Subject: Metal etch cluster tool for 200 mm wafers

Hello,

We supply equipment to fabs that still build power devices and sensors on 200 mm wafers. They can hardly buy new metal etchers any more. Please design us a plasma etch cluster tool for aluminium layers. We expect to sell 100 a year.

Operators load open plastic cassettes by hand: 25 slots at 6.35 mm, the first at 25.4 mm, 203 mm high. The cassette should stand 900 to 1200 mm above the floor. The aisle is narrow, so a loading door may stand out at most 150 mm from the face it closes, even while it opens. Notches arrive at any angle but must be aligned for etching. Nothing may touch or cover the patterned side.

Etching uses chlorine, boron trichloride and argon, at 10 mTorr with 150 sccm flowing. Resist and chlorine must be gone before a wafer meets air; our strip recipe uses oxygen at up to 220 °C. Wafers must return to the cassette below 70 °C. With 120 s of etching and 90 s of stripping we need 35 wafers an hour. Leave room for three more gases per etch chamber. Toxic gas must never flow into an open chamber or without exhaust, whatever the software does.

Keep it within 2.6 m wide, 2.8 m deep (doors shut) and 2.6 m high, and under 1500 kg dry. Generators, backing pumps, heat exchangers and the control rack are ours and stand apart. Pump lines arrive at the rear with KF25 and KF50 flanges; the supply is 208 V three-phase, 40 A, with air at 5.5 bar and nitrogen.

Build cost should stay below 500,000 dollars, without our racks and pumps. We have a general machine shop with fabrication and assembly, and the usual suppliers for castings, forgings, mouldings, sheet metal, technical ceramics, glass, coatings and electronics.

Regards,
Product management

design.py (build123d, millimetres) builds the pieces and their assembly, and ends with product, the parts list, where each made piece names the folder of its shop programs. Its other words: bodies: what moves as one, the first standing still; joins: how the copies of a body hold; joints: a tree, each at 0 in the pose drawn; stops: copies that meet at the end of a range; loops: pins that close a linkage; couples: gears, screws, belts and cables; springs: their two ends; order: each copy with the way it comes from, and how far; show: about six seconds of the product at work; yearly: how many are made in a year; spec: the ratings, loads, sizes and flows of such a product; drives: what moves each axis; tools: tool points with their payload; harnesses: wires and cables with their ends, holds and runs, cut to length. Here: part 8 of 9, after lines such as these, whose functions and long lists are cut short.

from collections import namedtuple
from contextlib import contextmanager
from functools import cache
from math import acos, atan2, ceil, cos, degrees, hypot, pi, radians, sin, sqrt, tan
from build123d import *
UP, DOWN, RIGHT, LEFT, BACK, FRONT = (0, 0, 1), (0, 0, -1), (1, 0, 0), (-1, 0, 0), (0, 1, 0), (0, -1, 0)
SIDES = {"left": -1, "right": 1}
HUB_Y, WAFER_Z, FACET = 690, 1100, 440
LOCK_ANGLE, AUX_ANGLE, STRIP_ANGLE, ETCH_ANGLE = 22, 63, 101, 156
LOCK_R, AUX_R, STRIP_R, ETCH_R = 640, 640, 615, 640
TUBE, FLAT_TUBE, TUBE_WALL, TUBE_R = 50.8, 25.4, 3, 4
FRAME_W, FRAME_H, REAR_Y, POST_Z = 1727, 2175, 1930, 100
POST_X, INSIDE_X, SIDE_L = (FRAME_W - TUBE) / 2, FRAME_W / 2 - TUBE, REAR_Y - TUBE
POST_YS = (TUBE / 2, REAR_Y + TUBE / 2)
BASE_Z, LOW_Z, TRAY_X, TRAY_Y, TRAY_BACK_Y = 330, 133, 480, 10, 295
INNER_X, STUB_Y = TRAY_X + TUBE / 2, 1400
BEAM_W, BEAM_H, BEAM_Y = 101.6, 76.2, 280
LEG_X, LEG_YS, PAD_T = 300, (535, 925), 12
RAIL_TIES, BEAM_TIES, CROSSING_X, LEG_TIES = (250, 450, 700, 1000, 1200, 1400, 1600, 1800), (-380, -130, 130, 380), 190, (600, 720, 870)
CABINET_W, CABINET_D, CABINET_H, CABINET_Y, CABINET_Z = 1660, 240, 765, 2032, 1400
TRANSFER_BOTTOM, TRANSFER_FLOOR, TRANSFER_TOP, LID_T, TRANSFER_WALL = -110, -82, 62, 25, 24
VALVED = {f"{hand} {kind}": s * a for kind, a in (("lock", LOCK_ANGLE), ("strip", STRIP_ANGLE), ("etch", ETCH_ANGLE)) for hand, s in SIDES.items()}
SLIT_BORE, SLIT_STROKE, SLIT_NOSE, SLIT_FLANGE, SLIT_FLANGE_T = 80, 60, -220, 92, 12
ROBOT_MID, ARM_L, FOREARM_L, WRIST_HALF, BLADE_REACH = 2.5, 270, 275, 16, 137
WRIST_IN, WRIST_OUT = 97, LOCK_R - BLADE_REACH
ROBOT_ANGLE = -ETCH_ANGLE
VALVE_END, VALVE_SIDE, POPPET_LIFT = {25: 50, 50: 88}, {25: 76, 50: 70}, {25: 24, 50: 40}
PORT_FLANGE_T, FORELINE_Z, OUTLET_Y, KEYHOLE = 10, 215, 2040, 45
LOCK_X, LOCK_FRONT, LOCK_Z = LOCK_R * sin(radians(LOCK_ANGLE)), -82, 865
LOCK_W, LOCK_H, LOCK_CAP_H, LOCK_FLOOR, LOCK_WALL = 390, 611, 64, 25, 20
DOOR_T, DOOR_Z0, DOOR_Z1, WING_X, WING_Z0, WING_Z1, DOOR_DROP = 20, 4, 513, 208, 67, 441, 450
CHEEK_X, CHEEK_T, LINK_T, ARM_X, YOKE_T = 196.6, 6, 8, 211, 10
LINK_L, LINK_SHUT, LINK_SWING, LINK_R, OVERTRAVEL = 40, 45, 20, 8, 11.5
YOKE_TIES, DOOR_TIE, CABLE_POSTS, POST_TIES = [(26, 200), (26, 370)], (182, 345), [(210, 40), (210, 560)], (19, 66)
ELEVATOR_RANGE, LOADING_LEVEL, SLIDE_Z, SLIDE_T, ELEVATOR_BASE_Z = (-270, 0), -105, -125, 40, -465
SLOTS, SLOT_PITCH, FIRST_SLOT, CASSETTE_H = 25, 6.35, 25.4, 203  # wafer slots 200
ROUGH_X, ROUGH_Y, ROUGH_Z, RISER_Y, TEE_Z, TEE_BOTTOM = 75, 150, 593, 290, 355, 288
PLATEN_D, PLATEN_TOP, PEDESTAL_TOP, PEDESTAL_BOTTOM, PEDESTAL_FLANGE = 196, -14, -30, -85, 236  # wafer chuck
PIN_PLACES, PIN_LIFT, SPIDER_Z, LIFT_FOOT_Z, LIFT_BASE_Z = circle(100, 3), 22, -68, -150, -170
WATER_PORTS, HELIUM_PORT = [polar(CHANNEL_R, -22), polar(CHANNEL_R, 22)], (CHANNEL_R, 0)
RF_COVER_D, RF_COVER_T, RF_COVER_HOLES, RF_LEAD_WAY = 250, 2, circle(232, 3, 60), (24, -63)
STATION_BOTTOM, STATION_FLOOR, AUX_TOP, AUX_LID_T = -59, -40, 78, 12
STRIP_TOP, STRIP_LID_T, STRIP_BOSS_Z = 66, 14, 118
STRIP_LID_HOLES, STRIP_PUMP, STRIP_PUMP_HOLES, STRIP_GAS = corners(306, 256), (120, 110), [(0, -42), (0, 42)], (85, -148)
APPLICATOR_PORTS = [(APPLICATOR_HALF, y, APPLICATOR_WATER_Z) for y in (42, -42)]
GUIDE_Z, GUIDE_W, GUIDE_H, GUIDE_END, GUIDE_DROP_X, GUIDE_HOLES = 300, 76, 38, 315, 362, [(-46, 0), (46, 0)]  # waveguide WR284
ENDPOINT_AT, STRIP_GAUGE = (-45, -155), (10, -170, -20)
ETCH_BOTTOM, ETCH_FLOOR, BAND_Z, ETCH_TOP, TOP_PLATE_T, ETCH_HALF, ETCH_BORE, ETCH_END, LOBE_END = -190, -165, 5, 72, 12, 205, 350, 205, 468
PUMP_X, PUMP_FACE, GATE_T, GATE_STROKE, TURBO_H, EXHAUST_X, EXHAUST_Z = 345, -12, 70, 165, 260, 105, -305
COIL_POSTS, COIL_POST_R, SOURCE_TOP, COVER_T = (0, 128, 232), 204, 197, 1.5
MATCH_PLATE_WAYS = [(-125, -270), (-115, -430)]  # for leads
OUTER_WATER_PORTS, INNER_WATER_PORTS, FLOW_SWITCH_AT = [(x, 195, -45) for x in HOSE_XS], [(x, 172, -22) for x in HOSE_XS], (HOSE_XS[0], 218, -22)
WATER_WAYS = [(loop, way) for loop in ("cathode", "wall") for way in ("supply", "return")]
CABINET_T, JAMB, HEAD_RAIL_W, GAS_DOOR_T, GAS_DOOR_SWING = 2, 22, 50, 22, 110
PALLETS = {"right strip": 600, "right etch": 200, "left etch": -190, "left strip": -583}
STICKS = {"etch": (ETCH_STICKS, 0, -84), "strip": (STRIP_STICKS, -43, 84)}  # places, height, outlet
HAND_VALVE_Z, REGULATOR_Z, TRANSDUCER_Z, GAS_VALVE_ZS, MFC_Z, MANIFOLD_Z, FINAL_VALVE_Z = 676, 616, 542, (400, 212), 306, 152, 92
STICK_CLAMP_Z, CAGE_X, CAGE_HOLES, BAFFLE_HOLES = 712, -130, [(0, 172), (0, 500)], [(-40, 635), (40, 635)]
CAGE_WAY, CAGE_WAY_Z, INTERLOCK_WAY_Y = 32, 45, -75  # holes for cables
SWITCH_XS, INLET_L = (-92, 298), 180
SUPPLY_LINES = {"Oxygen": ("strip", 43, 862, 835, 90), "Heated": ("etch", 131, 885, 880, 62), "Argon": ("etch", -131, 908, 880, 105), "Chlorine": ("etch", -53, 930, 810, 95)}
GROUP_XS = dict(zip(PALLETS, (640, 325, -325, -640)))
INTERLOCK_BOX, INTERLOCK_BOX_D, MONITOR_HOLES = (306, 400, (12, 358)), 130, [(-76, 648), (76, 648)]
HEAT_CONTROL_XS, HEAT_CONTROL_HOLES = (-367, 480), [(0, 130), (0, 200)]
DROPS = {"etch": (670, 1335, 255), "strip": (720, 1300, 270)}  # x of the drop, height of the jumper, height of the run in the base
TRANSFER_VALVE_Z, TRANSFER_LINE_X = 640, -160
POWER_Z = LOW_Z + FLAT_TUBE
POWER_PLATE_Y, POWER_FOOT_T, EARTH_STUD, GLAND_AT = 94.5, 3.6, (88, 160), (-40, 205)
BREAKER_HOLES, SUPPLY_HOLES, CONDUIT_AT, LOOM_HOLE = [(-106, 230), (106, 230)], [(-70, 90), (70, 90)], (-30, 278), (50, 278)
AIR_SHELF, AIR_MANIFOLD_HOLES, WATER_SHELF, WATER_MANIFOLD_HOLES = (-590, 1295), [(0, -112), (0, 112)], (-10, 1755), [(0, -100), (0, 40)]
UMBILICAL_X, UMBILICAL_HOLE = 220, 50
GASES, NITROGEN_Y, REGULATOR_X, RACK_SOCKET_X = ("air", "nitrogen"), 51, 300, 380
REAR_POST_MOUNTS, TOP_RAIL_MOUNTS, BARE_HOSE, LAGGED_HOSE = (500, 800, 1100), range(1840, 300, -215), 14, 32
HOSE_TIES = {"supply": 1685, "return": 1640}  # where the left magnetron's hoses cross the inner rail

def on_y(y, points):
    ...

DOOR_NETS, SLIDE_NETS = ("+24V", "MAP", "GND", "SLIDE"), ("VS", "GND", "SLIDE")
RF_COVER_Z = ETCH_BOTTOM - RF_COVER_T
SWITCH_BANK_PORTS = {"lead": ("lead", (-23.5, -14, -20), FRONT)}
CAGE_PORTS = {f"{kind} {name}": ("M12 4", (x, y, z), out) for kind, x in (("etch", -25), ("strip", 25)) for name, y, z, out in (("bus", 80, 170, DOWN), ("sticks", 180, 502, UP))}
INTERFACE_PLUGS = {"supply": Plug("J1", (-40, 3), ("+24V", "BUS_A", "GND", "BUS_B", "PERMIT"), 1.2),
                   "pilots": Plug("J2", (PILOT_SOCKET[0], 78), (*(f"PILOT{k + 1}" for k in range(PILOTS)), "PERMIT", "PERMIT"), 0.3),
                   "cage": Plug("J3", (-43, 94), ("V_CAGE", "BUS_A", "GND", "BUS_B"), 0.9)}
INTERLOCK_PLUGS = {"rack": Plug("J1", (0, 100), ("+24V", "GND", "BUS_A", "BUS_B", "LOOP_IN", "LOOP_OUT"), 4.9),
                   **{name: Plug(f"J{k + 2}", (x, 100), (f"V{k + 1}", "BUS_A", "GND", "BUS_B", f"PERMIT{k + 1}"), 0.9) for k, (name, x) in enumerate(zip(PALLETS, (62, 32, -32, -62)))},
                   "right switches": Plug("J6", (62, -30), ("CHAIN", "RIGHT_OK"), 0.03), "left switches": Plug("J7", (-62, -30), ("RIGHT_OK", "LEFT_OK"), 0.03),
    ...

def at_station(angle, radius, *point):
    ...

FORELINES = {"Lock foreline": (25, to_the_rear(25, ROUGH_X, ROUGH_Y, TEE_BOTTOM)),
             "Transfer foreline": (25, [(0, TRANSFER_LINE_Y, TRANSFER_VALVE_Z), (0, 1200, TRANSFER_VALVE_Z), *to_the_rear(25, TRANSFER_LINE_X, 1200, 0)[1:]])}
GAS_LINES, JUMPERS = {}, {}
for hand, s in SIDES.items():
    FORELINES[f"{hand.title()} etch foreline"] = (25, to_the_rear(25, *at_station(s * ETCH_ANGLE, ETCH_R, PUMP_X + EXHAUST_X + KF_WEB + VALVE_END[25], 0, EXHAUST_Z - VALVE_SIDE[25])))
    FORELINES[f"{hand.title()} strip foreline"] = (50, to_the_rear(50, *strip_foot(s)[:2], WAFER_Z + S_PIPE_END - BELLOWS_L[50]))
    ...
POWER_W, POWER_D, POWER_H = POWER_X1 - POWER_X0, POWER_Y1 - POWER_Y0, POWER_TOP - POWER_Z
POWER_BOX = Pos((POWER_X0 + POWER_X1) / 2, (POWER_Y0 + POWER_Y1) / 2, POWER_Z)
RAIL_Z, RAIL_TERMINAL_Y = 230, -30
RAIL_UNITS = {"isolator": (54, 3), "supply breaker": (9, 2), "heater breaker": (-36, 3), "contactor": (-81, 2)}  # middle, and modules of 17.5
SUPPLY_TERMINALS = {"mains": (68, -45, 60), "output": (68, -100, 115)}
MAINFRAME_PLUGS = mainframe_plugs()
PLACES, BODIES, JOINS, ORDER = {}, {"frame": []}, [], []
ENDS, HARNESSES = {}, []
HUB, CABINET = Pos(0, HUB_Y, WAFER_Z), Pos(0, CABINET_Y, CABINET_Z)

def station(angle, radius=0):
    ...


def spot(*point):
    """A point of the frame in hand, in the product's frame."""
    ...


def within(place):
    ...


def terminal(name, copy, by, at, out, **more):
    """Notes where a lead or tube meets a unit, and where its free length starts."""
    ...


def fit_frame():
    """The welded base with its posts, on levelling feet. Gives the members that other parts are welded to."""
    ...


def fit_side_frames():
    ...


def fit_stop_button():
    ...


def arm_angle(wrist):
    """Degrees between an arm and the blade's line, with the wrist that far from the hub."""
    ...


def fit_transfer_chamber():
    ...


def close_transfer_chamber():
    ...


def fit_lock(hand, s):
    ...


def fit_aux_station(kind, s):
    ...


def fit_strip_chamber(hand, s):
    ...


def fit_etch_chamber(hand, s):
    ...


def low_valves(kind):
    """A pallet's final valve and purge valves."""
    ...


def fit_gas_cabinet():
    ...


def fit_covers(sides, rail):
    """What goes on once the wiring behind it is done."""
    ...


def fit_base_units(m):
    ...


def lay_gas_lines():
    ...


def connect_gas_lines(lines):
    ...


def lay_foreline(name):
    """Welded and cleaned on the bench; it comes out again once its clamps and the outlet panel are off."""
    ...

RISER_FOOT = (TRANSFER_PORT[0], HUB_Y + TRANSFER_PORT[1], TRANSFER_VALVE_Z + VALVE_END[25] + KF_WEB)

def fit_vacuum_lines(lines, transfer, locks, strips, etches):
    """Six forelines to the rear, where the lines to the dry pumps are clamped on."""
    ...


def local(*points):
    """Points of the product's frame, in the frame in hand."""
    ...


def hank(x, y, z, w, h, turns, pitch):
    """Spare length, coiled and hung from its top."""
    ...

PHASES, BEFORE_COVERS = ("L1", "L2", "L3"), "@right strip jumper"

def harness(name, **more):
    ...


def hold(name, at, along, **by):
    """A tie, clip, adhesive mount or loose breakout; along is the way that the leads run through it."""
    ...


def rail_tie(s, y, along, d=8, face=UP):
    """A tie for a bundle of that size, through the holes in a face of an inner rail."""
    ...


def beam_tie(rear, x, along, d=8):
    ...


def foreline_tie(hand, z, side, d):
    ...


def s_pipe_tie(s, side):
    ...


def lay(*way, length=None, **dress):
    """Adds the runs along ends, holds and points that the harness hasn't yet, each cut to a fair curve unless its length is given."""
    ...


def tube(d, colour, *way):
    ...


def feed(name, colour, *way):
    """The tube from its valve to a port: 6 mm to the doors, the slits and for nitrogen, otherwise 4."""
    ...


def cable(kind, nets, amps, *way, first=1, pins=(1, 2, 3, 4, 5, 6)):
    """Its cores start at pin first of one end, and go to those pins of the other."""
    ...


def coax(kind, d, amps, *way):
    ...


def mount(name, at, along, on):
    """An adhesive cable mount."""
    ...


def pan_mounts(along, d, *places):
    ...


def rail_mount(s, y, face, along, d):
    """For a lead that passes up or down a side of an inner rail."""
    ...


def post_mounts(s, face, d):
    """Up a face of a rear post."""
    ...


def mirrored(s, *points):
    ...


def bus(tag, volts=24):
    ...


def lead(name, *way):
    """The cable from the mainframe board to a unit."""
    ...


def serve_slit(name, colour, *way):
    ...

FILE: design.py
def leg_ties(s, rear):
    leg = f"Chamber leg-{2 + s + rear}"
    return [hold(name, (s * (LEG_X - TUBE / 2 - 11), LEG_YS[rear], z), UP, tie=leg) for name, z in zip(("leg low", "leg high"), LEG_TIES)]


def lay_door_leads(hand, s, colour, trunk):
    """A hanging loop takes the door's drop; from the yoke the leads arch over the door's edge."""
    on_door = {"by": "glue", "on": f"Lock door-{(3 + s) // 2}"}
    y, z = CABLE_POSTS[0]
    way = [*trunk, (s * 238, y, z + 42), hold("loop", (s * (LOCK_W / 2 + POST_TIES[1]), y - 11, z), DOWN, tie=f"Cable post-{2 + s}"), *mirrored(s, (262, 170, -75), (262, 70, -80), (238, 26, 60)),
           *(hold(name, (s * (ARM_X + YOKE_T + 5), *at), UP, tie=f"Yoke arm-{1 if s < 0 else 4}") for name, at in zip(("yoke low", "yoke high"), YOKE_TIES)),
           *mirrored(s, (228, 5, 440), (208, -36, 455)), hold("door high", (s * DOOR_TIE[0], -DOOR_T - 6, DOOR_TIE[1]), DOWN, tie=on_door["on"])]
    middle = [hold("door middle", (0, -DOOR_T - 3, 240), UP, **on_door), *([(40, -50, 295), (90, -62, 310)] if s < 0 else [(-18, -58, 300)])]
    lead(f"{hand} door", *way, *mirrored(s, (190, -24, 200), (172, -24, 135)), hold("door low", (s * 115, -DOOR_T - 3, 122), (-s, 0, 0), **on_door), (s * 38, -24, 150), *middle)
    spare = [(60, -52, 352), *hank(135, -50, 372, 70, 100, 1, -7)[:5], (120, -62, 345), (160, -45, 340), (150, -37, 366)] if s < 0 else \
        [(20, -50, 312), (62, -50, 290), *hank(74, -30, 228, 56, 110, 2, -7)[1:-1], (20, -62, 290), (-8, -48, 345)]
    feed(f"{hand} window purge", colour, *local((110, 790, 470)) * (s > 0), *way, *mirrored(s, *hank(160, -30, 185, 62, 62, 2, -7)[1:9]), hold("tube low", (s * 115, -DOOR_T - 4, 112), (-s, 0, 0), **on_door),
         (s * 30, -25, 143), hold("tube middle", (-s * 10, -DOOR_T - 4, 240), UP, **on_door), *mirrored(s, *spare))


def lay_lock_harness(hand, s):
    """Up the front leg to the slit valve, and on to the lock's door and cap."""
    colour = "red" if s < 0 else "turquoise"
    with harness(f"{hand.title()} lock"):
        leg = leg_ties(s, 0)
        serve_slit(f"{hand} lock", colour, *leg)
        feed(f"{hand} lock roughing A", colour, leg[0], (s * 170, 450, 680), (s * 115, RISER_Y, 670), (s * 80, 140, 680))
        if s < 0:
            lead("transfer gauge", *leg)
        else:
            feed("transfer vent A", "black", *leg)
            feed("transfer vent", "white", *leg, (70, 620, 900))
        with within(Pos(s * LOCK_X, LOCK_FRONT, LOCK_Z)):
            trunk = [*leg, (s * 40, 540, -70), hold("lock", (s * 170, 350, -70), (s * 0.5, -1, 0))]
            feed(f"{hand} door cylinder B", colour, *trunk, (s * 150, 200, -55), (s * 50, 110, -50))
            posts = [hold(name, (s * (LOCK_W / 2 + POST_TIES[0]), y + 13, z), UP, tie=f"Cable post-{2 + s + k}") for k, (name, (y, z)) in enumerate(zip(("post low", "post high"), CABLE_POSTS))]
            lay_door_leads(hand, s, colour, [*trunk, posts[0]])
            top = LOCK_H + LOCK_CAP_H + 16
            lead(f"{hand} lock gauge", *trunk, *posts, (s * 205, 225, top - 10), (s * 150, 228, top + 20))
            feed(f"{hand} lock vent", "white", *trunk, *posts, (s * 225, 130, top - 25), (s * 222, 55, top))
            feed(f"{hand} lock vent A", "black", *trunk, *posts, (s * 180, 190, top + 5), (s * 70, 115, top + 8), (s * 36, 62, top + 36))
    with harness(f"{hand.title()} slide sensor"), within(Pos(s * LOCK_X, LOCK_FRONT, LOCK_Z)):
        cable("0.14 cable", SLIDE_NETS, 0.03, f"{hand} slide input", *([(70, -66, 322), (0, -40, 300)] if s < 0 else [(-5, -56, 322)]), (s * 50, -36, 295), f"{hand} slide sensor")
    with harness(f"{hand.title()} lock base"):
        beam = hold("cross beam", (s * CROSSING_X, LEG_YS[0], BASE_Z + 7), FRONT, tie="Cross beam-1")
        low = hold("front beam", (s * CROSSING_X, BEAM_Y, POWER_Z + 5), FRONT, tie="Front beam-1")
        lead(f"{hand} elevator", (s * 140, 625, 425), beam)
        lead(f"{hand} door cylinder", (s * 145, 645, 395), beam, low)
        feed(f"{hand} door cylinder A", colour, (s * 160, 740, 410), beam, low)


def lay_hub_harness(hand, s):
    """Up the rear leg to two slit valves and a robot motor."""
    with harness(f"{hand.title()} hub"):
        leg = leg_ties(s, 1)
        serve_slit(f"{hand} strip", "black", *leg, (s * 262, 860, 800))
        serve_slit(f"{hand} etch", "black", *leg)
        if s < 0:
            lead("lower robot", *leg, (-170, 840, 830), (-80, 805, 895))
        else:
            lid = WAFER_Z + TRANSFER_TOP + LID_T + 4
            mounts = [hold(name, (*at, lid), (-1, -0.5, 0), by="glue", on="Transfer lid-1") for name, at in (("lid rim", (280, 945)), ("lid middle", (120, 880)))]
            lead("upper robot", *leg, (268, 957, 795), hold("leg top", (LEG_X, LEG_YS[1] + TUBE / 2 + 4, LEG_TIES[2]), UP, tie="Chamber leg-4"), (345, 985, 945), (400, 1002, 1010), (408, 1005, 1160),
                 (365, 985, 1210), *mounts, (-10, 850, 1260))


def lay_supply_lines(gas, s):
    """Along an inner rail, between the service shelf and the outlet panel."""
    with harness(f"{gas.title()} supply"):
        beam = hold("cross beam", (s * CROSSING_X, LEG_YS[1], BASE_Z + 4), BACK, tie="Cross beam-2")
        rail = [rail_tie(s, y, BACK, 14, (-s, 0, 0)) for y in RAIL_TIES[4:7]]
        to_panel, over_shelf = (s * 390, 1730, 255), [(s * 70, 745, 410), (s * 170, 790, 370)]
        tube(8, "blue" if s < 0 else "white", f"{gas} inlet", (s * 280, 1050, 320), *rail, to_panel, f"{gas} outlet 2")
        if s < 0:
            tube(8, "blue", "manifold inlet", (-540, 1470, 342), (-478, 1520, 342), rail[2], to_panel, "air outlet 1")
            lead("air manifold", *over_shelf, beam, *rail[:2], (-478, 1490, 262), (-540, 1540, 262), (-600, 1505, 315))
        else:
            lead("rack", *over_shelf, beam, *rail, (400, 1750, 250))


def cooling_gas_way(rise):
    return [(-465, 330, 800), (-480, 250, 960 + rise), (-560, 228, 990 + rise), (-660, 235, 990 + rise)]


def gas_pilot_way(s):
    """Up the flank of a strip chamber to its final valves."""
    x, y = STRIP_GAS[0] - 35, STRIP_GAUGE[1] - 3
    with within(station(s * STRIP_ANGLE, STRIP_R)):
        return [spot(x - 10, y - 30, -330), mount("strip body", (x, y, STATION_BOTTOM + 20), UP, f"Strip body-{(3 + s) // 2}"), spot(x + 20, y - 32, STRIP_TOP + 15)]


def lay_station_air():
    """From the air manifold along the inner rails to the lifts and vacuum valves."""
    x, y, z = AIR_SHELF[0] - 82, AIR_SHELF[1], BASE_Z - 18

    def serve(name, *way):
        for side in "AB"[:1 + name.endswith(("lift", "gate"))]:
            feed(f"{name} {side}", "green" if "isolation" in name else "orange", *way)

    with harness("Left station air"):
        trunk = [hold("manifold", (x, y - 135, z), FRONT), (-590, 1085, 340), rail_tie(-1, 1000, FRONT, 11)]
        serve("left strip lift", *trunk, (-490, 830, 450), (-500, 795, 840))
        serve("left strip isolation", *trunk, (-600, 950, 400), s_pipe_tie(-1, (1, 1, 0)), (-715, 1075, 800), (-700, 1125, 950), (-755, 1130, 1030))
        serve("left strip gas", *trunk, *gas_pilot_way(-1))
        serve("cooler lift", *trunk, rail_tie(-1, 700, FRONT), (-490, 490, 470), (-475, 450, 840))
        feed("cooling gas A", "white", *trunk, rail_tie(-1, 700, FRONT), (-480, 480, 450), *cooling_gas_way(0))
    with harness("Left etch air"):
        trunk = [hold("manifold", (x - 12, y + 140, z + 8), BACK), (-620, 1540, 385), (-490, 1670, 420), foreline_tie("left", 500, FRONT, 11)]
        serve("left etch lift", *trunk, (-440, 1600, 640), (-380, 1380, 670), (-230, 1190, 830))
        serve("left etch gate", *trunk, (-200, 1720, 800))
        serve("left etch foreline", *trunk, (-430, 1735, 610), (-425, 1790, 740), (-452, 1795, 865))
    with harness("Right station air"):
        trunk = [hold("manifold", (x - 28, y - 100, z), FRONT), (-620, 1120, 262), (-470, 1010, 258), *(beam_tie(1, at, RIGHT, 15) for at in BEAM_TIES)]
        front, rear = [*trunk, (425, 962, 335), (470, 920, 345), rail_tie(1, 700, FRONT, 11)], [*trunk, (455, 1020, 335), rail_tie(1, 1200, BACK, 11)]
        serve("right strip lift", *front, (500, 640, 420), (500, 780, 840))
        serve("right strip isolation", *front, (600, 580, 450), s_pipe_tie(1, (-1, -1, 0)), (790, 590, 800), (785, 530, 940), (860, 530, 1030))
        serve("right strip gas", *front, *gas_pilot_way(1))
        serve("orienter lift", *front, (490, 490, 470), (470, 400, 840))
        serve("right etch lift", *rear, (470, 1260, 420), (230, 1190, 820))
        rear += [*(rail_tie(1, at, BACK) for at in (1400, 1600))]
        serve("right etch gate", *rear, (560, 1650, 450), (650, 1490, 880))
        serve("right etch foreline", *rear, (520, 1740, 480), (535, 1780, 790), (518, 1780, 868))


def lay_station_drives(hand, s):
    """The stations' motors and the turbo pump take their supply and their bus from the rack, through the outlet panel."""
    outside = (s, 0, 0)
    with harness(f"{hand.title()} turbo"):
        cable("1.5 screened cable", bus("TURBO", 140), 3.6, f"{hand} turbo coupler", (s * 540, 1780, 245), (s * 440, 1640, 262), f"{hand} etch turbo")
    with harness(f"{hand.title()} station drives"):
        rail = [f"{hand} drives coupler", (s * 570, 1740, 270), rail_tie(s, 1600, FRONT, 12, outside)]
        with within(station(s * ETCH_ANGLE, ETCH_R)):
            lobe = [mount("lobe", (LOBE_END + 4, 45, BAND_Z + 20), UP, f"Etch body-{(3 + s) // 2}"), spot(505, 25, 130)]
        cable("0.5 screened cable", bus("ETCH"), 1.5, *rail, (s * 555, 1545, 400), foreline_tie(hand, 620, outside, 6), (s * 535, 1715, 800), *lobe, f"{hand} etch throttle")
        rail += [(-520, 1490, 342), rail_tie(s, 1400, FRONT, 6)] if s < 0 else [rail_tie(s, at, FRONT, 12, outside) for at in RAIL_TIES[5:1:-1]]
        cable("0.5 screened cable", bus("STRIP"), 1.5, *rail, (-580, 1230, 430) if s < 0 else (650, 540, 420), f"{hand} strip throttle", first=5)
        if s > 0:
            cable("0.25 screened robot cable", bus("ORIENTER"), 1, *rail, (580, 460, 450), (690, 400, 860), (660, 399, 972), "orienter", first=9)
        else:  # the signal tower stands on the clean room's wall
            terminal("signal tower", None, "open", (5 - INSIDE_X, -35, 1700), BACK)
            cable("1.5 dark violet cable", ["+24V_TOWER", "RED", "AMBER", "READY"], 0.3, *rail, (-470, 1200, 345), (-465, 925, 345), rail_tie(s, 700, FRONT, 8, RIGHT), (-465, 535, 350),
                  (-390, 200, 330), (-420, 20, 335), (-490, -5, 338), (-600, -5, 305), (-710, -5, 287), (-791, 0, 368),
                  *(mount(f"post {z}", (5 - INSIDE_X, POST_YS[0], z), UP, "Left front post-1") for z in (730, 1150, 1600)), "signal tower", first=9)


def lay_power_wiring():
    """Mains to the isolator, whose comb bar feeds the breakers; a breaker to the supply; 24 V and the contactor's coil to the board."""
    wall, y = POWER_W / 2, POWER_PLATE_Y + RAIL_TERMINAL_Y
    with within(Pos(0, POWER_PLATE_Y, 0)):
        for name, out, row, pitch in (("isolator", UP, RIGHT, 17.5), ("supply breaker", DOWN, RIGHT, 17.5), ("heater breaker", DOWN, RIGHT, 17.5), ("contactor", DOWN, LEFT, 9)):
            terminal(name, "Breaker rail-1", "ferrule", (RAIL_UNITS[name][0], RAIL_TERMINAL_Y, RAIL_Z + 42.5 * out[2]), out, row=row, pitch=pitch)
        terminal("contactor load", "Breaker rail-1", "ferrule", (RAIL_UNITS["contactor"][0], RAIL_TERMINAL_Y, RAIL_Z + 42.5), UP, row=LEFT, pitch=9)
        terminal("contactor coil", "Breaker rail-1", "ferrule", (RAIL_UNITS["contactor"][0], -47, RAIL_Z - 26), FRONT, row=RIGHT, pitch=9)
        for name, at in SUPPLY_TERMINALS.items():
            terminal(f"supply {name}", "Power supply-1", "ferrule", at, RIGHT, row=BACK, pitch=9.5)
        for name, out, seat in (("earth", (1, 0, 1), -12), ("supply earth", DOWN, -10), ("heater earth", (1, 0, -1), -11)):
            terminal(name, "Earth stud-1", "ring M6", *on_y(seat, [EARTH_STUD]), Vector(out).normalized(), row=FRONT, after="Cable bush-1")
    terminal("mains", None, "open", (wall + 92, CONDUIT_AT[0], CONDUIT_AT[1] - 78), UP)
    terminal("supply", None, "strip", (wall - 25, *GLAND_AT), LEFT, along=RIGHT)
    with harness("Mains", after="Cable bush-1"):
        inlet = ["mains", *((wall + x, CONDUIT_AT[0], CONDUIT_AT[1] + z) for x, z in ((88, -26), (62, -3))), hold("inlet", (wall - 25, *CONDUIT_AT), LEFT)]
        lay(*inlet, length=180, dressed=True)
        lay("inlet", (60, 10, 295), (54, y - 18, 305), "isolator", length=135, dressed=True)
        lay("inlet", (78, -22, 268), (85, 15, 250), (116, 45, 240), (116, 80, 215), (116, 82, 188), "earth", length=210, dressed=True)
        HARNESSES[-1]["wires"] += [[f"L{k}", f"mains.{k}", f"isolator.{k}", f"10 mm2 {colour} 600 V", 33] for k, colour in enumerate(("black", "red", "blue"), 1)]
        HARNESSES[-1]["wires"] += [["PE", "mains.4", "earth.1", "10 mm2 green-yellow"]]
    with harness("Supply primary", after="Cable bush-1"):
        fork = hold("fork", (105, 50, 100), DOWN)
        lay("supply breaker", (35, 50, 165), (90, 45, 155), fork, length=150, dressed=True)
        lay("supply earth", fork, length=66, dressed=True)
        lay(fork, "supply mains", length=56, dressed=True)
        HARNESSES[-1]["wires"] += [[f"L{k} fused", f"supply breaker.{k}", f"supply mains.{k}", f"1.5 mm2 {colour} 600 V", 2.6] for k, colour in enumerate(("black", "red"), 1)]
        HARNESSES[-1]["wires"] += [["PE", "supply earth.1", "supply mains.3", "1.5 mm2 green-yellow"]]
    with harness("24 V", after="Cable bush-1"):
        bush = hold("bush", (wall + 2, *GLAND_AT), LEFT, by="Cable bush-1")
        with within(POWER_BOX.inverse()):
            beam, rail = [beam_tie(0, x, LEFT) for x in BEAM_TIES[1::-1]], rail_tie(-1, RAIL_TIES[0], FRONT)
            lay("supply plug", (-38, 560, 425), (-50, 505, 370), *beam, (-465, 440, 335), rail)
            lay(rail, (-484, 165, 352), bush, length=155)
        lay(bush, "supply", length=27)
        cores = [[net, str(k), str(k), colour, amps] for k, (net, colour, amps) in enumerate(zip(MAINFRAME_PLUGS["supply"].nets, ("brown", "blue", "black", "grey"), (10, 10, 0.2, 0.2)), 1)]
        HARNESSES[-1]["cables"].append({"kind": "4x1.5 cable", "from": "supply plug", "to": "supply", "cores": cores})
        lay("supply", (85, -30, 180), (98, -10, 135), "supply output", length=121, dressed=True)
        lay("supply", (0, -40, 200), (-70, -15, 202), "contactor coil", dressed=True)
        HARNESSES[-1]["wires"] += [[net, f"supply.{k}", to, f"1.5 mm2 {colour}", amps] for (net, k, _, colour, amps), to in zip(cores, ("supply output.1", "supply output.2", "contactor coil.1", "contactor coil.2"))]


def lay_umbilical(hand, s):
    """What runs unbroken from the generators: RF for source and cathode, the magnetron's high voltage, and helium."""
    name, n, x = f"{hand} etch", (3 + s) // 2, s * UMBILICAL_X
    terminal(f"{hand} racks", None, "open", (x, REAR_Y + TUBE + 20, FORELINE_Z), FRONT)
    with harness(f"{hand.title()} umbilical"):
        trunk = [f"{hand} racks", *pan_mounts(FRONT, 24, (x, 1700))]
        with within(station(s * ETCH_ANGLE, ETCH_R)):
            plate = mount("match plate", (ETCH_END + 14, -170, -530), UP, f"Match plate-{n}")
            coax("RG-393 coax yellow", 10, 3.2, *trunk, plate, f"{name} bias RF")
            coax("RG-393 coax", 10, 5.7, *trunk, plate, (300, -165, -440), (430, -190, -320), mount("gate valve", (PUMP_X + 110, -190, -47), UP, f"Gate valve-{n}"), (500, -160, 70), (560, -60, 130), (500, 0, 138), (440, 8, 138),
                 f"{name} source RF")
            tube(4, "white", *trunk, mount("plate back", (ETCH_END - 3, -20, -530), UP, f"Match plate-{n}"), (100, 0, -340), f"{name} helium")
        trunk += pan_mounts(FRONT, 15, (x, 1550), (x, 1300), (x, 1050))
        rails = [mount("low rail", (s * INNER_X, 840, POWER_Z + 7), (s, -0.3, 0), f"Flat inner rail-{n}"), (s * 720, 745, 190), mount("side rail", (s * (INSIDE_X - 7), 710, BASE_Z - TUBE / 2), UP, f"Side rail-{n}")]
        coax("5 kV coax with filament core", 12, 0.6, *trunk, (s * 320, 890, 165), *rails, *mirrored(s, (745, 760, 500), (770, 825, 680)), f"{hand} strip magnetron lead")
        if s < 0:
            tube(4, "white", *trunk, *pan_mounts(FRONT, 4, (x, 900), (x, 650)), (-400, 440, 190), rail_mount(-1, 390, RIGHT, UP, 4), *cooling_gas_way(13), "cooling gas inlet")


def lay_instrument_bus(hand, s):
    """Along the lower inner rail to the hub of each station."""
    on_rail = lambda y, d=13: mount(f"low rail {y}", (s * INNER_X, y, POWER_Z + (d + 1) / 2), FRONT, f"Flat inner rail-{(3 + s) // 2}")
    with harness(f"{hand.title()} instruments"):
        trunk = [f"{hand} instruments coupler", (s * 620, 1750, 185), on_rail(1600)]
        with within(station(s * ETCH_ANGLE, ETCH_R)):
            plate = mount("match plate", (ETCH_END + 7, -240, -530), UP, f"Match plate-{(3 + s) // 2}")
        cable("0.5 screened cable", bus("ETCH_IO"), 2, *trunk, *([(-420, 1500, 200), (-200, 1530, 370)] if s < 0 else [(570, 1450, 230)]), plate, f"{hand} etch bias bus")
        trunk += [on_rail(1400), on_rail(1200)]
        onward = [*trunk, (s * 460, LEG_YS[1], 175), on_rail(760, 5 if s < 0 else 13)]
        cable("0.5 screened cable", bus("STRIP_IO"), 1.5, *([*trunk, (-450, 1080, 240), (-450, 1000, 450)] if s < 0 else [*onward, (560, 660, 240)]), f"{hand} strip endpoint bus", first=5)
        if s < 0:
            cable("0.25 cable", bus("COOLER_LIFT"), 0.02, *onward, (-560, 640, 240), (-570, 590, 400), (-570, 420, 680), "cooler lift", first=9)
        else:
            cable("0.5 screened cable", bus("EDGE"), 0.5, *onward, on_rail(600, 7), (620, 470, 260), (750, 420, 650), "amplifier bus", first=9)


def lay_etch_leads(name, n):
    """From the bias match to the cathode and to the chamber's instruments."""
    title, hub = name.capitalize(), f"{name} bias"
    with harness(f"{title} cathode", after=f"Flow switch-{n}"):
        coax("RG-142 coax", 5, 6, f"{hub} output", (110, -105, -268), (35, -68, -235), (*RF_LEAD_WAY, RF_COVER_Z), (0, -69, -115), f"{name} cathode")
    with harness(f"{title} source match"):
        cable("0.34 screened cable", bus("SOURCE"), 1, f"{hub} source", (355, -195, -445), (440, -165, -300), mount("gate valve", (PUMP_X + 108, -150, -47), UP, f"Gate valve-{n}"),
              (480, -125, 50), (520, -45, 105), (480, 0, 112), (430, -15, 112), f"{name} source bus")
    with harness(f"{title} fan"):
        cable("0.25 cable", ["+24V_FAN", "GND_FAN"], 0.2, f"{name} source fan", (336, -57, 175), (340, -61, 197), (315, -58, 220), mount("roof", (220, -45, SOURCE_TOP + 3), LEFT, f"Source roof-{n}"), f"{name} fan socket")
    with harness(f"{title} manometer"):
        cable("0.25 screened cable", bus("MANOMETER"), 0.5, f"{hub} manometer", (215, -285, -425), (110, -325, -350), (25, -340, -175), f"{name} manometer bus")
    with harness(f"{title} lift switches"):
        cable("0.25 screened cable", bus("LIFT"), 0.02, f"{hub} lift", (ETCH_END, *MATCH_PLATE_WAYS[1]), (50, -35, -385), f"{name} lift")
    with harness(f"{title} pressure switch"):
        cable("0.25 cable", ["+24V_SWITCH", "AT_VACUUM"], 0.02, f"{hub} switch", (280, -85, -420), mount("match plate", (ETCH_END + 6, 40, -300), UP, f"Match plate-{n}"), (235, 140, -170), f"{name} pressure switch lead")

def lay_strip_leads(name, n):
    """From the endpoint detector to the chamber's instruments."""
    title, hub = name.capitalize(), f"{name} endpoint"
    with harness(f"{title} tuner"):
        cable("0.75 screened cable", bus("TUNER"), 0.8, f"{hub} tuner", (40, -110, -380), (170, 20, -260), mount("body", (180, 80, 0), UP, f"Strip body-{n}"), (200, 150, 250), (207, 195, 440), f"{name} tuner bus")
    with harness(f"{title} manometer"):
        cable("0.25 screened cable", bus("MANOMETER"), 0.5, f"{hub} manometer", (-25, -215, -350), (5, -260, -270), (30, -295, -90), f"{name} manometer bus")
    with harness(f"{title} lift switches"):
        cable("0.25 cable", bus("LIFT"), 0.02, f"{hub} lift", (-35, -95, -350), f"{name} lift")


def lay_orienter_leads():
    with within(Pos(*at_station(AUX_ANGLE, AUX_R, 0, 0, 0))):
        with harness("Edge sensor"):
            cable("0.14 screened cable", bus("EDGE_SENSOR"), 0.1, "amplifier sensor", (200, 118, 75), (215, 70, 112), (185, 8, 108), "edge sensor lead")
        with harness("Orienter lift switches"):
            cable("0.25 cable", bus("LIFT"), 0.02, "amplifier lift", (150, -35, -260), (50, -12, -315), "orienter lift")


def up_the_post(s, d, aside=0):
    """Along the drip pan, under the inner rail, and up the inner face of a rear post."""
    pan = pan_mounts(BACK, d, *((s * (400 + aside), y) for y in (1100, 1300, 1500)))
    with within(Pos(0, -aside, 0)):
        post = post_mounts(s, (-s, 0, 0), d)
    return [*pan, *mirrored(s, (520, 1670 - aside, 205), (610, 1760 - aside, 320), (750, 1850 - aside, 365)), *post, (s * 730, 2020 - aside, 1200)]


def lay_heater_supply():
    """From the heater breaker through the contactor, out of the power box, and across the base to the right heat controller."""
    nets = [*(f"{phase} heat" for phase in PHASES), "PE"]
    ENDS["right heat supply"][0]["after"] = BEFORE_COVERS
    with harness("Contactor feed", after="Cable bush-1"), within(POWER_BOX):
        lay("heater breaker", (-58, POWER_PLATE_Y + RAIL_TERMINAL_Y, 160), "contactor", length=68, dressed=True)
        HARNESSES[-1]["wires"] += [[f"{phase} heat fused", f"heater breaker.{k}", f"contactor.{k}", f"1.5 mm2 {colour} 600 V", 9] for k, (phase, colour) in enumerate(zip(PHASES, ("black", "red", "blue")), 1)]
    with harness("Heater supply", after="Cable bush-1"):
        with within(POWER_BOX):
            terminal("heater supply", None, "strip", (POWER_W / 2 - 15, *LOOM_HOLE), RIGHT, along=RIGHT)
            lay("contactor load", (-62, 48, 303), (-10, 18, 280), (50, 15, 268), (82, 35, 278), "heater supply", length=238, dressed=True)
            lay("heater earth", (112, 72, 134), (116, 35, 112), (114, 8, 150), (85, 25, 262), "heater supply", length=290, dressed=True)
        HARNESSES[-1]["wires"] += [[net, f"heater supply.{k}", f"contactor load.{k}", f"1.5 mm2 {colour} 600 V", 9] for k, (net, colour) in enumerate(zip(nets, ("brown", "white", "blue")), 1)]
        HARNESSES[-1]["wires"] += [["PE", "heater supply.4", "heater earth.1", "1.5 mm2 green-yellow"]]
        first, second = (mount(f"front beam {x}", (x, BEAM_Y - 40, POWER_Z + 5), RIGHT, "Front beam-1") for x in (-45, 5))
        spare = [(-20 + 72 * sin(k * pi / 3), BEAM_Y - 25 - 2.5 * k, POWER_Z + 8 + 62 * (1 - cos(k * pi / 3))) for k in range(1, 12)]
        cable("1.5 cable", nets, 9, "heater supply", (-480, 225, 430), (-400, 280, 300), (-260, 270, 185), first, *spare, second, (200, 330, 180), *pan_mounts(BACK, 8, (412, 600), (412, 850)),
              *up_the_post(1, 8, 12), (HEAT_CONTROL_XS[1] + 90, 2120, 1190), "right heat supply")


def lay_heaters(hand, s):
    """Each heat controller serves the platen and the line jackets of its side."""
    name, x, heat = f"{hand} strip", HEAT_CONTROL_XS[s > 0], ["L1 jacket", "L2 jacket"]
    with harness(f"{hand.title()} platen heater"):
        nets = ["L1 platen", "PT100_A", "PT100_B", "L2 platen", "PE"]
        with within(station(s * STRIP_ANGLE, STRIP_R)):
            terminal(f"{name} heater", None, "strip", (WATER_PORTS[0][0], 0, -210), DOWN, along=DOWN)
            for k in (1, 2):
                lay(f"{name} heater {k}", f"{name} heater", cover="white sleeve")
            lay(f"{name} earth", (100, -35, -125), f"{name} heater")
        pins = ("heater 1.1", "heater 1.2", "heater 1.3", "heater 2.1", "earth.1")
        HARNESSES[-1]["wires"] += [[net, f"{name} heater.{k + 1}", f"{name} {pins[k]}", f"0.75 mm2 {colour} silicone", 4.8 * ("platen" in net)]
                                   for k, (net, colour) in enumerate(zip(nets, ("brown", "white", "blue", "black", "green-yellow")))]
        cable("0.75 white silicone cable", nets, 4.8, f"{name} heater", *mirrored(s, (630, 805, 600), (590, 800, 300), (490, 830, 210)), *up_the_post(s, 7), (x + 70 * s, 2150, 1180), f"{hand} heat platen")
    with harness(f"{hand.title()} jacket lead"), within(CABINET):
        ys, h = (191, 157, 124), 200 if s > 0 else 150
        spare = [item for y in ys for item in (*hank(x, y + 30, -100, -130 * s, h, 1, -30)[1 + (y == ys[0]):-1], mount(f"turn {y}", (x, y, -86), (-s, 0, 0), f"Heat controller-{(3 + s) // 2}"))]
        cable("1.5 yellow silicone cable", heat, 0.7, f"{hand} heat jackets", *spare, *hank(x, 120, -100, -130 * s, h, 1, -60)[1:4], *local((s * 620, 2010, 1220)), f"{hand} etch jacket")
    with harness(f"{hand.title()} thin jacket"):
        cable("0.75 silicone cable", heat, 0.2, f"{hand} etch jacket top", (s * 695, 1965, 1230), f"{name} jacket")
    with harness(f"{hand.title()} formed jacket"):
        drop_x, _, z = DROPS["etch"]
        ties = [hold(f"gas line {y}", (s * drop_x, y, z + 7), FRONT, tie=f"{hand.title()} etch gas line-1") for y in (1650, 1300)]
        cable("0.75 silicone cable", heat, 0.2, f"{hand} etch jacket foot", *ties, f"{hand} etch formed jacket")


def lay_heat_links():
    left, right = HEAT_CONTROL_XS
    with harness("Heat controller link"):
        mounts = [mount(f"floor {x}", (x, 108, -5), LEFT, "Cabinet shell-1") for x in (250, 50, -150)]
        cable("1.5 cable", [*(f"{net} heat" for net in PHASES), "PE"], 5.5, "right heat onward", (right - 70, 108, -185), (right - 130, 108, -90), *mounts, (left + 125, 108, -90), (left + 70, 108, -185), "left heat supply")
    with harness("Supply jacket"):
        mounts = [mount(f"side {z}", (CABINET_W / 2 + 4, SUPPLY_LINES["Heated"][-1], z), UP, "Cabinet side-2") for z in (50, 380, 720)]
        cable("0.75 silicone cable", ["L1 jacket", "L2 jacket"], 0.2, "right heat line", (right + 70, 172, -190), (800, 90, -90), *mounts, "supply jacket")


def lay_interlocks():
    """The interlock board takes the rack's supply and the switches, and feeds the four interface boards."""
    (_, height, (x, z)), y = INTERLOCK_BOX, INTERLOCK_WAY_Y
    nets = {name: plug.nets for name, plug in INTERLOCK_PLUGS.items()}
    with harness("Interlock inputs", after=BEFORE_COVERS):
        for hand, s in SIDES.items():
            d = 13 if s < 0 else 9
            with within(CABINET):
                wall = [mount(f"wall {s * at}", (s * at, -1 - d / 2, 18), (-s, 0, 0), "Cabinet shell-1") for at in (640, 400, 160)]
                wall += [hold("box floor", (x, y, z - height / 2 - 5), UP)]
            rise = [*post_mounts(s, FRONT, d), *mirrored(s, (815, 1910, 1360), (760, 1950, 1430)), *wall]
            base = [(-620, 1450, 650), mount("side rail", (-POST_X, 1750, BASE_Z + 5), BACK, "Side rail-1")] if s < 0 else \
                [(140, 1650, 700), (170, 1880, 420), *(mount(f"rear rail {at}", (at, POST_YS[1], BASE_Z + 5), RIGHT, "Rear rail-1") for at in (350, 680)), (790, 1915, 370)]
            with within(station(s * ETCH_ANGLE, ETCH_R)):
                on_block, fork = mount(f"{hand} water block", (320, FLOW_SWITCH_AT[1] + 3, ETCH_BOTTOM - 22), DOWN, f"Water block-{(3 + s) // 2}"), hold(f"{hand} fork", (305, 255, -330), DOWN)
            cable("0.25 grey cable", nets[f"{hand} flow"], 0.08, f"{hand} flow lead", fork, *base, *rise, f"interlock {hand} flow")
            cable("0.25 grey cable", nets[f"{hand} vacuum"], 0.03, f"{hand} etch pressure switch interlock", on_block, fork, *base, *rise, f"interlock {hand} vacuum")
            if s < 0:
                cable("0.75 screened cable", nets["rack"], 4.9, "cabinet coupler", (-400, 1815, 270), (-500, 1800, 360), (-720, 1830, 365), (-815, 1900, 410), *rise, (x, CABINET_Y - 105, CABINET_Z + 400), "interlock rack")
                cable("0.25 cable", nets["rear stop"], 0.35, "rear stop", mount("wall corner", (-795, CABINET_Y - 3, CABINET_Z + 160), DOWN, "Cabinet shell-1"), *wall, "interlock rear stop")
    with harness("Interlock outputs", after=BEFORE_COVERS), within(CABINET):
        roof = mount("box roof", (x, y + 13, z + height / 2 - 1), UP, "Interlock box-1")
        for k, (name, at) in enumerate(GROUP_XS.items()):
            s, plug = (1 if at > 0 else -1), at + INTERFACE_PLUGS["supply"].at[0]
            way = [(x + 60 * s, -65, 615), (s * 190, -40, 575), mount(f"plate {s * 325}", (s * 325, -12, 520), (s, 0, 0), f"Control plate-{2 + (s < 0)}"),
                   *(mount(f"wall {s * 482} {level}", (s * 482, -7, level), DOWN, "Cabinet shell-1") for level in (380, 200))]
            cores = [here if here == there else f"{here}>{there}" for here, there in zip(nets[name], INTERFACE_PLUGS["supply"].nets)]
            cable("0.34 screened cable", cores, 0.9, f"interlock {name}", (x + 0.8 * INTERLOCK_PLUGS[name].at[0], -85, 490), roof, *way, ((2 * s * 482 + plug) / 3, -60, 105), (plug, -100, 175), f"{name} interface supply")
        for hand, at in zip(SIDES, SWITCH_XS):
            at += SWITCH_BANK_PORTS["lead"][1][0]
            cable("0.25 cable", nets[f"{hand} switches"], 0.03, f"interlock {hand} switches", (x + 50 * SIDES[hand], -100, 400), roof, ((x + at) / 2, -95, 660), (at, -130, 760),
                  mount(f"{hand} top rail", (at, -85, FRAME_H - CABINET_Z + 3), BACK, "Cross rail-2"), (at, 30, 775), f"{hand} switches lead")
        cable("0.25 cable", nets["monitor"], 0.1, "interlock monitor", (x - 15, -95, 400), roof, (-30, -75, 612), (-95, -55, 608), "monitor lead")
        with within(CABINET.inverse()):
            lay_front_stop_lead(nets["front stop"], roof)


def lay_front_stop_lead(nets, roof):
    """Along the top rails and down the right front post. Its end hangs coiled until the button in the clean room's wall is put on."""
    x, z, coil = INSIDE_X - 3, FRAME_H - TUBE / 2, hank(762, -12, 1265, -100, 88, 2, -6)
    terminal("front stop cores", None, "strip", (x - 2, 12, 1430), DOWN, along=DOWN)
    terminal("front stop", None, "open", (735, -42, 1258), (0.6, 0.8, 0))
    rails = [*(mount(f"top rail {at}", (at, REAR_Y - 3, z), RIGHT, "Cross rail-2") for at in (330, 520, 710)), *(mount(f"side rail {y}", (x, y, z), FRONT, "Top side rail-2") for y in TOP_RAIL_MOUNTS)]
    post = [mount("upright", (x, TUBE + FLAT_TUBE / 2, 1850), DOWN, "Side upright-3"), *(mount(f"front post {level}", (x, POST_YS[0], level), DOWN, "Right front post-1") for level in (1670, 1500))]
    cable("0.25 cable", nets, 0.35, "interlock front stop", (40, 1932, 1800), roof, (70, 1930, 2050), (200, 1922, 2135), *rails, *post, "front stop cores")
    lay("front stop cores", (800, -8, 1350), (785, -10, 1290), *coil[1:-1], "front stop", cover="twisted")
    HARNESSES[-1]["wires"] += [[net, f"front stop cores.{k}", f"front stop.{k}", f"AWG20 {colour}", 0.35] for k, (net, colour) in enumerate(zip(nets, ("red", "black")), 1)]


def lay_pilot_supply():
    """Nitrogen works the gas valves: one tube up the right rear post, teed off to each pilot manifold."""
    with harness("Pilot supply"):
        way = ["nitrogen outlet 1", (340, 1790, 280), (500, 1810, 370), (640, 1960, 380), (790, 1995, 400), *post_mounts(1, BACK, 8), (790, 1995, 1280), (735, 2005, 1390)]
        for name, x in GROUP_XS.items():
            end, x = f"{name} pilot inlet", x - 118
            rise = [(x, CABINET_Y - 20, CABINET_Z + z) for z in (130, 370)]
            if name == "left strip":
                tube(8, "blue", *way, (x + 80, CABINET_Y - 20, CABINET_Z + 58), *rise, end)
            else:
                terminal(f"{name} tee", None, "splice", (x + 70, CABINET_Y - 20, CABINET_Z + 58), LEFT, along=LEFT)
                tube(8, "blue", *way, f"{name} tee")
                way = [f"{name} tee"]
                tube(8, "blue", *way, *rise, end)


def lay_cage_bus(hand):
    x = PALLETS[f"{hand} strip"] + CAGE_X
    with harness(f"{hand.title()} card cage", after=BEFORE_COVERS):
        through = hold("wall", (x, 4, CAGE_WAY_Z), BACK)
        for kind in STICKS:
            plug = GROUP_XS[f"{hand} {kind}"] + INTERFACE_PLUGS["cage"].at[0]
            cable("0.34 grey screened cable", INTERFACE_PLUGS["cage"].nets, 0.9, f"{hand} {kind} interface cage", (plug, -95, 280), (plug + (x - plug) / 4, -100, 130), (x + (plug - x) / 8, -60, 52), through, f"{hand} cage {kind} bus")


def lay_pilots(name, plate):
    """A bundle of tubes over the top rail to the pallet; one pilot opens both valves of a stick."""
    kind, x = name.split()[1], GROUP_XS[name]
    sticks, drop, _ = STICKS[kind]
    with harness(f"{name.capitalize()} coils"):
        lay(f"{name} interface pilots", f"{name} coils", length=84)
        cores = [[net, str(k), str(k), "grey", 0.15 if net == "PERMIT" else 0.02] for k, net in enumerate(INTERFACE_PLUGS["pilots"].nets, 1)]
        HARNESSES[-1]["cables"].append({"kind": "ribbon 16-way", "from": f"{name} interface pilots", "to": f"{name} coils", "cores": cores})
    with harness(f"{name.capitalize()} pilots", after=BEFORE_COVERS):
        lane, front, r = PALLETS[name] + (55 if kind == "etch" else 10), 175, 9 if kind == "etch" else 5.5
        trunk = [mount("plate", (x - 95, -5 - r, 555), LEFT, plate), (x - 135, -45, 610), (x - 112, -125, 735), mount("top rail", (x - 100, -65, FRAME_H - CABINET_Z + r), BACK, "Cross rail-2"),
                 (x - 100 + (lane - x + 100) / 6, 70, 785), (lane + (x - 100 - lane) / 5, front - 10, 700), hold("upper", (lane, front, 500 + drop), DOWN)]
        for k, at in enumerate(sticks, 1):
            tube(4, "white", f"{name} pilot {k}", *trunk, f"{name} inlet {k}")
        if kind == "etch":
            trunk += [hold("lower", (lane, front, 190), DOWN)]
        for k in range(1, len(low_valves(kind)) + 1):
            tube(4, "white", f"{name} pilot {len(sticks) + k}", *trunk, f"{name} valve {k}")
    for k, at in enumerate(sticks, 1):
        with harness(f"{name.capitalize()} valve pair {k}", after=BEFORE_COVERS):
            tube(4, "white", f"{name} tee {k}", *((PALLETS[name] + at - 16, 130, z + drop) for z in (355, 245)), f"{name} outlet {k}")


def lay_stick_bus(name):
    """Supply and bus are looped from the card cage through a pallet's transducers, and back through its flow controllers."""
    hand, kind = name.split()
    sticks, drop, _ = STICKS[kind]
    cage = PALLETS[f"{hand} strip"] + CAGE_X + CAGE_PORTS[f"{kind} sticks"][1][0]
    row = sorted(enumerate((PALLETS[name] + x for x in sticks), 1), key=lambda stick: abs(stick[1] - cage))
    (_, near), (_, far), s = row[0], row[-1], 1 if row[0][1] > cage else -1
    plugs = [f"{hand} cage {kind} sticks", *(f"{name} transducer {k}" for k, _ in row), *(f"{name} controller {k}" for k, _ in row[::-1])]
    middles = [(a + b) / 2 for (_, a), (_, b) in zip(row, row[1:])]
    ways = [[(cage + 25 * s, 190, 572), (near - 35 * s, 175, 520 + drop), (near - 15 * s, 140, 478 + drop)], *([(x, 122, 482 + drop)] for x in middles),
            [(far, 150, 420 + drop), (far, 160, 335 + drop)], *([(x, 158, MFC_Z + drop)] for x in middles[::-1])]
    with harness(f"{name.capitalize()} sticks", after=BEFORE_COVERS):
        for start, way, end in zip(plugs, ways, plugs[1:]):
            lay(start, *way, end, cover="twisted")
            HARNESSES[-1]["wires"] += [[net, f"{start}.{k}", f"{end}.{k}", f"AWG24 {colour}", 0.9 * (k % 2)] for k, (net, colour) in enumerate(zip(bus("STICKS"), ("red", "white", "black", "blue")), 1)]


# The points that the coolant hoses are led through; those under an etch chamber are in its own frame.
ETCH_JUMPERS = {
    1: [(*WATER_PORTS[0], RF_COVER_Z), (68, -12, -285), (110, 60, -320), (200, 95, -250)],
    2: [(*WATER_PORTS[1], RF_COVER_Z), (90, 45, -258), (170, 70, -262), (240, 110, -228)],
    3: [(155, 35, -310), (205, 70, -325), (275, 105, -250)],
    4: [(210, 80, -375), (310, 100, -325), (335, 125, -230)],
}
ETCH_HOSES = {
    "left 1": [(-455, 1530, 545), (-285, 1740, 390)],
    "left 2": [(-490, 1555, 535), (-305, 1750, 360)],
    "left 3": [(-480, 1550, 595), (-285, 1675, 430)],
    "left 4": [(-550, 1550, 585), (-350, 1690, 350)],
    "right 1": [(225, 1615, 560), (185, 1745, 385)],
    "right 2": [(220, 1660, 560), (215, 1775, 395)],
    "right 3": [(215, 1690, 580), (170, 1745, 400)],
    "right 4": [(265, 1680, 570), (230, 1725, 380)],
}
STRIP_HOSES = {
    "left supply": [(-745, 900, 315), (-720, 1245, 305), (-715, 1500, 325)],
    "left return": [(-660, 1000, 400), (-660, 1250, 345), (-672, 1490, 365)],
    "right supply": [(580, 785, 450), (330, 1410, 410), (255, 1560, 375)],
    "right return": [(615, 995, 440), (515, 1440, 415), (365, 1635, 360)],
}
REDUCERS = {"left supply": ((-700, 690, 420), (0, 0.8, -0.6)), "left return": ((-725, 860, 530), (0, 0.6, -0.8)), "right supply": ((680, 740, 440), (-0.8, 0.6, 0)), "right return": ((720, 850, 440), (-0.8, 0.6, 0))}
STRIP_JUMPERS = {
    "left supply": [(-665, 475, 725), (-690, 600, 520)],
    "left link": [(-680, 440, 790), (-825, 650, 595), (-985, 875, 530)],
    "left return": [(-850, 850, 700), (-750, 805, 610)],
    "right supply": [(1175, 900, 485), (1205, 860, 415), (945, 755, 410)],
    "right return": [(905, 790, 600), (815, 790, 460)],
}


def water_hose(d, *way):
    lay(*way)
    HARNESSES[-1]["cables"].append({"kind": f"EPDM hose {d}x10 black", "d": d, "from": way[0], "to": way[-1]})


def isolator_mount(n, side):
    """For a hose that comes down the back of an isolator."""
    return mount("isolator", (GUIDE_DROP_X - 25 - (BARE_HOSE + 1) / 2, side * APPLICATOR_PORTS[0][1], 40), DOWN, f"Isolator-{n}")


def lay_coolant():
    """Six loops between the two manifolds: each etch chamber's wall and cathode, and each magnetron with its applicator. The left magnetron's water passes the cool-down station first."""
    for hand, s in SIDES.items():
        n, strip = (3 + s) // 2, station(s * STRIP_ANGLE, STRIP_R)
        for k, (loop, way) in enumerate(WATER_WAYS, 1):
            with harness(f"{hand.title()} {loop} {way}"):
                water_hose(LAGGED_HOSE, f"{hand} etch tail {k}", *ETCH_HOSES[f"{hand} {k}"], f"{way} {hand} {loop}")
            with harness(f"{hand.title()} {loop} {way} jumper", after=f"Flow switch-{n}"), within(station(s * ETCH_ANGLE, ETCH_R)):
                ENDS[f"{hand} etch block {k}"][0]["after"] = f"RF cover-{n}"
                water_hose(BARE_HOSE, f"{hand} etch water {k}", *ETCH_JUMPERS[k], f"{hand} etch block {k}")
        for way in ("supply", "return"):
            name = f"{hand} {way}"
            terminal(f"{name} reducer", None, "splice", *REDUCERS[name], along=REDUCERS[name][1])
            with harness(f"{hand.title()} magnetron {way}"):
                start = ["cooler water 1" if s < 0 else "right strip magnetron supply"]
                if way == "return":
                    with within(strip):
                        start = [f"{hand} strip applicator 2", spot(240, -42, 225), isolator_mount(n, -1), spot(325, -45, -250)]
                water_hose(BARE_HOSE, *start, *STRIP_JUMPERS[name], f"{name} reducer")
                ties = [hold("rail", (-INNER_X, HOSE_TIES[way], BASE_Z + (LAGGED_HOSE + 1) / 2), RIGHT, tie="Inner rail-1")] if s < 0 else []
                water_hose(LAGGED_HOSE, f"{name} reducer", *STRIP_HOSES[name], *ties, f"{way} {hand} magnetron")
        with harness(f"{hand.title()} applicator link"), within(strip):
            water_hose(BARE_HOSE, f"{hand} strip applicator 1", (240, 42, 225), isolator_mount(n, 1), (320, 45, -250), (295, 45, -490), (360, 38, -570), f"{hand} strip magnetron return")
    with harness("Cooler link"):
        water_hose(BARE_HOSE, "cooler water 2", *STRIP_JUMPERS["left link"], "left strip magnetron supply")


def lay_harnesses():
    with within(POWER_BOX):
        lay_power_wiring()
    with harness("Valve bank"):
        lead("valve bank", (0, 700, 430), (0, 735, 475))
    with harness("Transfer roughing"):
        feed("transfer roughing A", "black")
    lay_station_air()
    for gas, (hand, s) in zip(GASES, SIDES.items()):
        lay_supply_lines(gas, s)
        lay_station_drives(hand, s)
        lay_hub_harness(hand, s)
        lay_lock_harness(hand, s)
        lay_umbilical(hand, s)
        lay_instrument_bus(hand, s)
        with within(station(s * ETCH_ANGLE, ETCH_R)):
            lay_etch_leads(f"{hand} etch", (3 + s) // 2)
        with within(station(s * STRIP_ANGLE, STRIP_R)):
            lay_strip_leads(f"{hand} strip", (3 + s) // 2)
        lay_heaters(hand, s)
    lay_heater_supply()
    lay_orienter_leads()
    lay_interlocks()
    lay_pilot_supply()
    with within(CABINET):
        lay_heat_links()
        for hand in SIDES:
            lay_cage_bus(hand)
        for k, name in enumerate(PALLETS, 1):
            lay_pilots(name, f"Control plate-{k}")
            lay_stick_bus(name)


def fit_machine():
    fit_base_units(fit_frame())
    forelines = {name: lay_foreline(name) for name in FORELINES}
    gas_lines = lay_gas_lines()
    transfer = fit_transfer_chamber()
    etches = [fit_etch_chamber(hand, s) for hand, s in SIDES.items()]
    strips = [fit_strip_chamber(hand, s) for hand, s in SIDES.items()]
    fit_aux_station("Cooler", -1)
    fit_aux_station("Orienter", 1)
    locks = [fit_lock(hand, s) for hand, s in SIDES.items()]
    close_transfer_chamber()
    fit_vacuum_lines(forelines, transfer, locks, strips, etches)
    fit_side_frames()
    fit_stop_button()
    cabinet = fit_gas_cabinet()
    connect_gas_lines(gas_lines)
    fit_covers(*cabinet)
    lay_harnesses()
    lay_coolant()


fit_machine()


def both(**moves):
    return {f"{hand} {name.replace('_', ' ')}": to for name, to in moves.items() for hand in SIDES}


def visit(name, radius, meanwhile):
    """The robot turns to a station, carries the wafer in through the open slit, and draws back."""
    bearing, reach = VALVED[name] - ROBOT_ANGLE, round(2 * (arm_angle(WRIST_IN) - arm_angle(radius - BLADE_REACH)), 1)
    pins = [] if "lock" in name else [({f"{name} lift": -PLATEN_TOP + 0.9}, 0.2), ({f"{name} lift": 0}, 0.2)]
    return [({"swing": bearing, f"{name} slit": SLIT_STROKE}, 0.4), ({"swing": bearing - reach / 2, "reach": reach}, 0.5), *pins,
            ({"swing": bearing, "reach": 0}, 0.5), ({f"{name} slit": 0, **meanwhile}, 0.5)]


SHOW = [(both(door_drop=OVERTRAVEL, door_swing=LINK_SWING), 0.2), (both(door_drop=DOOR_DROP, elevator=LOADING_LEVEL), 1),
        (both(door_drop=OVERTRAVEL), 1), (both(door_drop=0, door_swing=0), 0.2), (both(elevator=0), 0.3), (both(elevator=LOADING_LEVEL - 5 - 12 * SLOT_PITCH), 0.4),
        (both(lock_roughing=POPPET_LIFT[25], etch_foreline=POPPET_LIFT[25], etch_gate=GATE_STROKE) | {"transfer roughing": POPPET_LIFT[25], "orienter lift": PIN_LIFT, "orienter turn": 360}, 0.5),
        *visit("left etch", ETCH_R, both(etch_throttle=-10, etch_turbo=720)),
        *visit("left strip", STRIP_R, both(strip_isolation=POPPET_LIFT[50], strip_throttle=60)),
        *visit("left lock", LOCK_R, both(lock_roughing=0)),
        (both(cabinet_door=GAS_DOOR_SWING), 1)]


COOLER_TAILS = [at_station(-AUX_ANGLE, AUX_R, *port, PEDESTAL_BOTTOM - 25) for port in WATER_PORTS]
FLOWS = [{"of": "air", "bar": 1, "in": (*RISER_FOOT[:2], WAFER_Z + TRANSFER_BOTTOM - 20), "out": (TRANSFER_LINE_X, OUTLET_Y - 20, FORELINE_Z), "bore": 12,
          "open": {"transfer roughing": POPPET_LIFT[25]}, "shut": {"transfer roughing": 0}},
         {"of": "gas", "bar": 1, "in": JUMPERS["left etch"][0], "out": GAS_LINES["left etch"][-1], "bore": 4},
         {"of": "water", "bar": 4, "in": COOLER_TAILS[0], "out": COOLER_TAILS[1], "bore": 7}]


def every(*pieces):
    return [f"{piece}-{k + 1}" for piece in pieces for k in range(len(PLACES[piece]))]
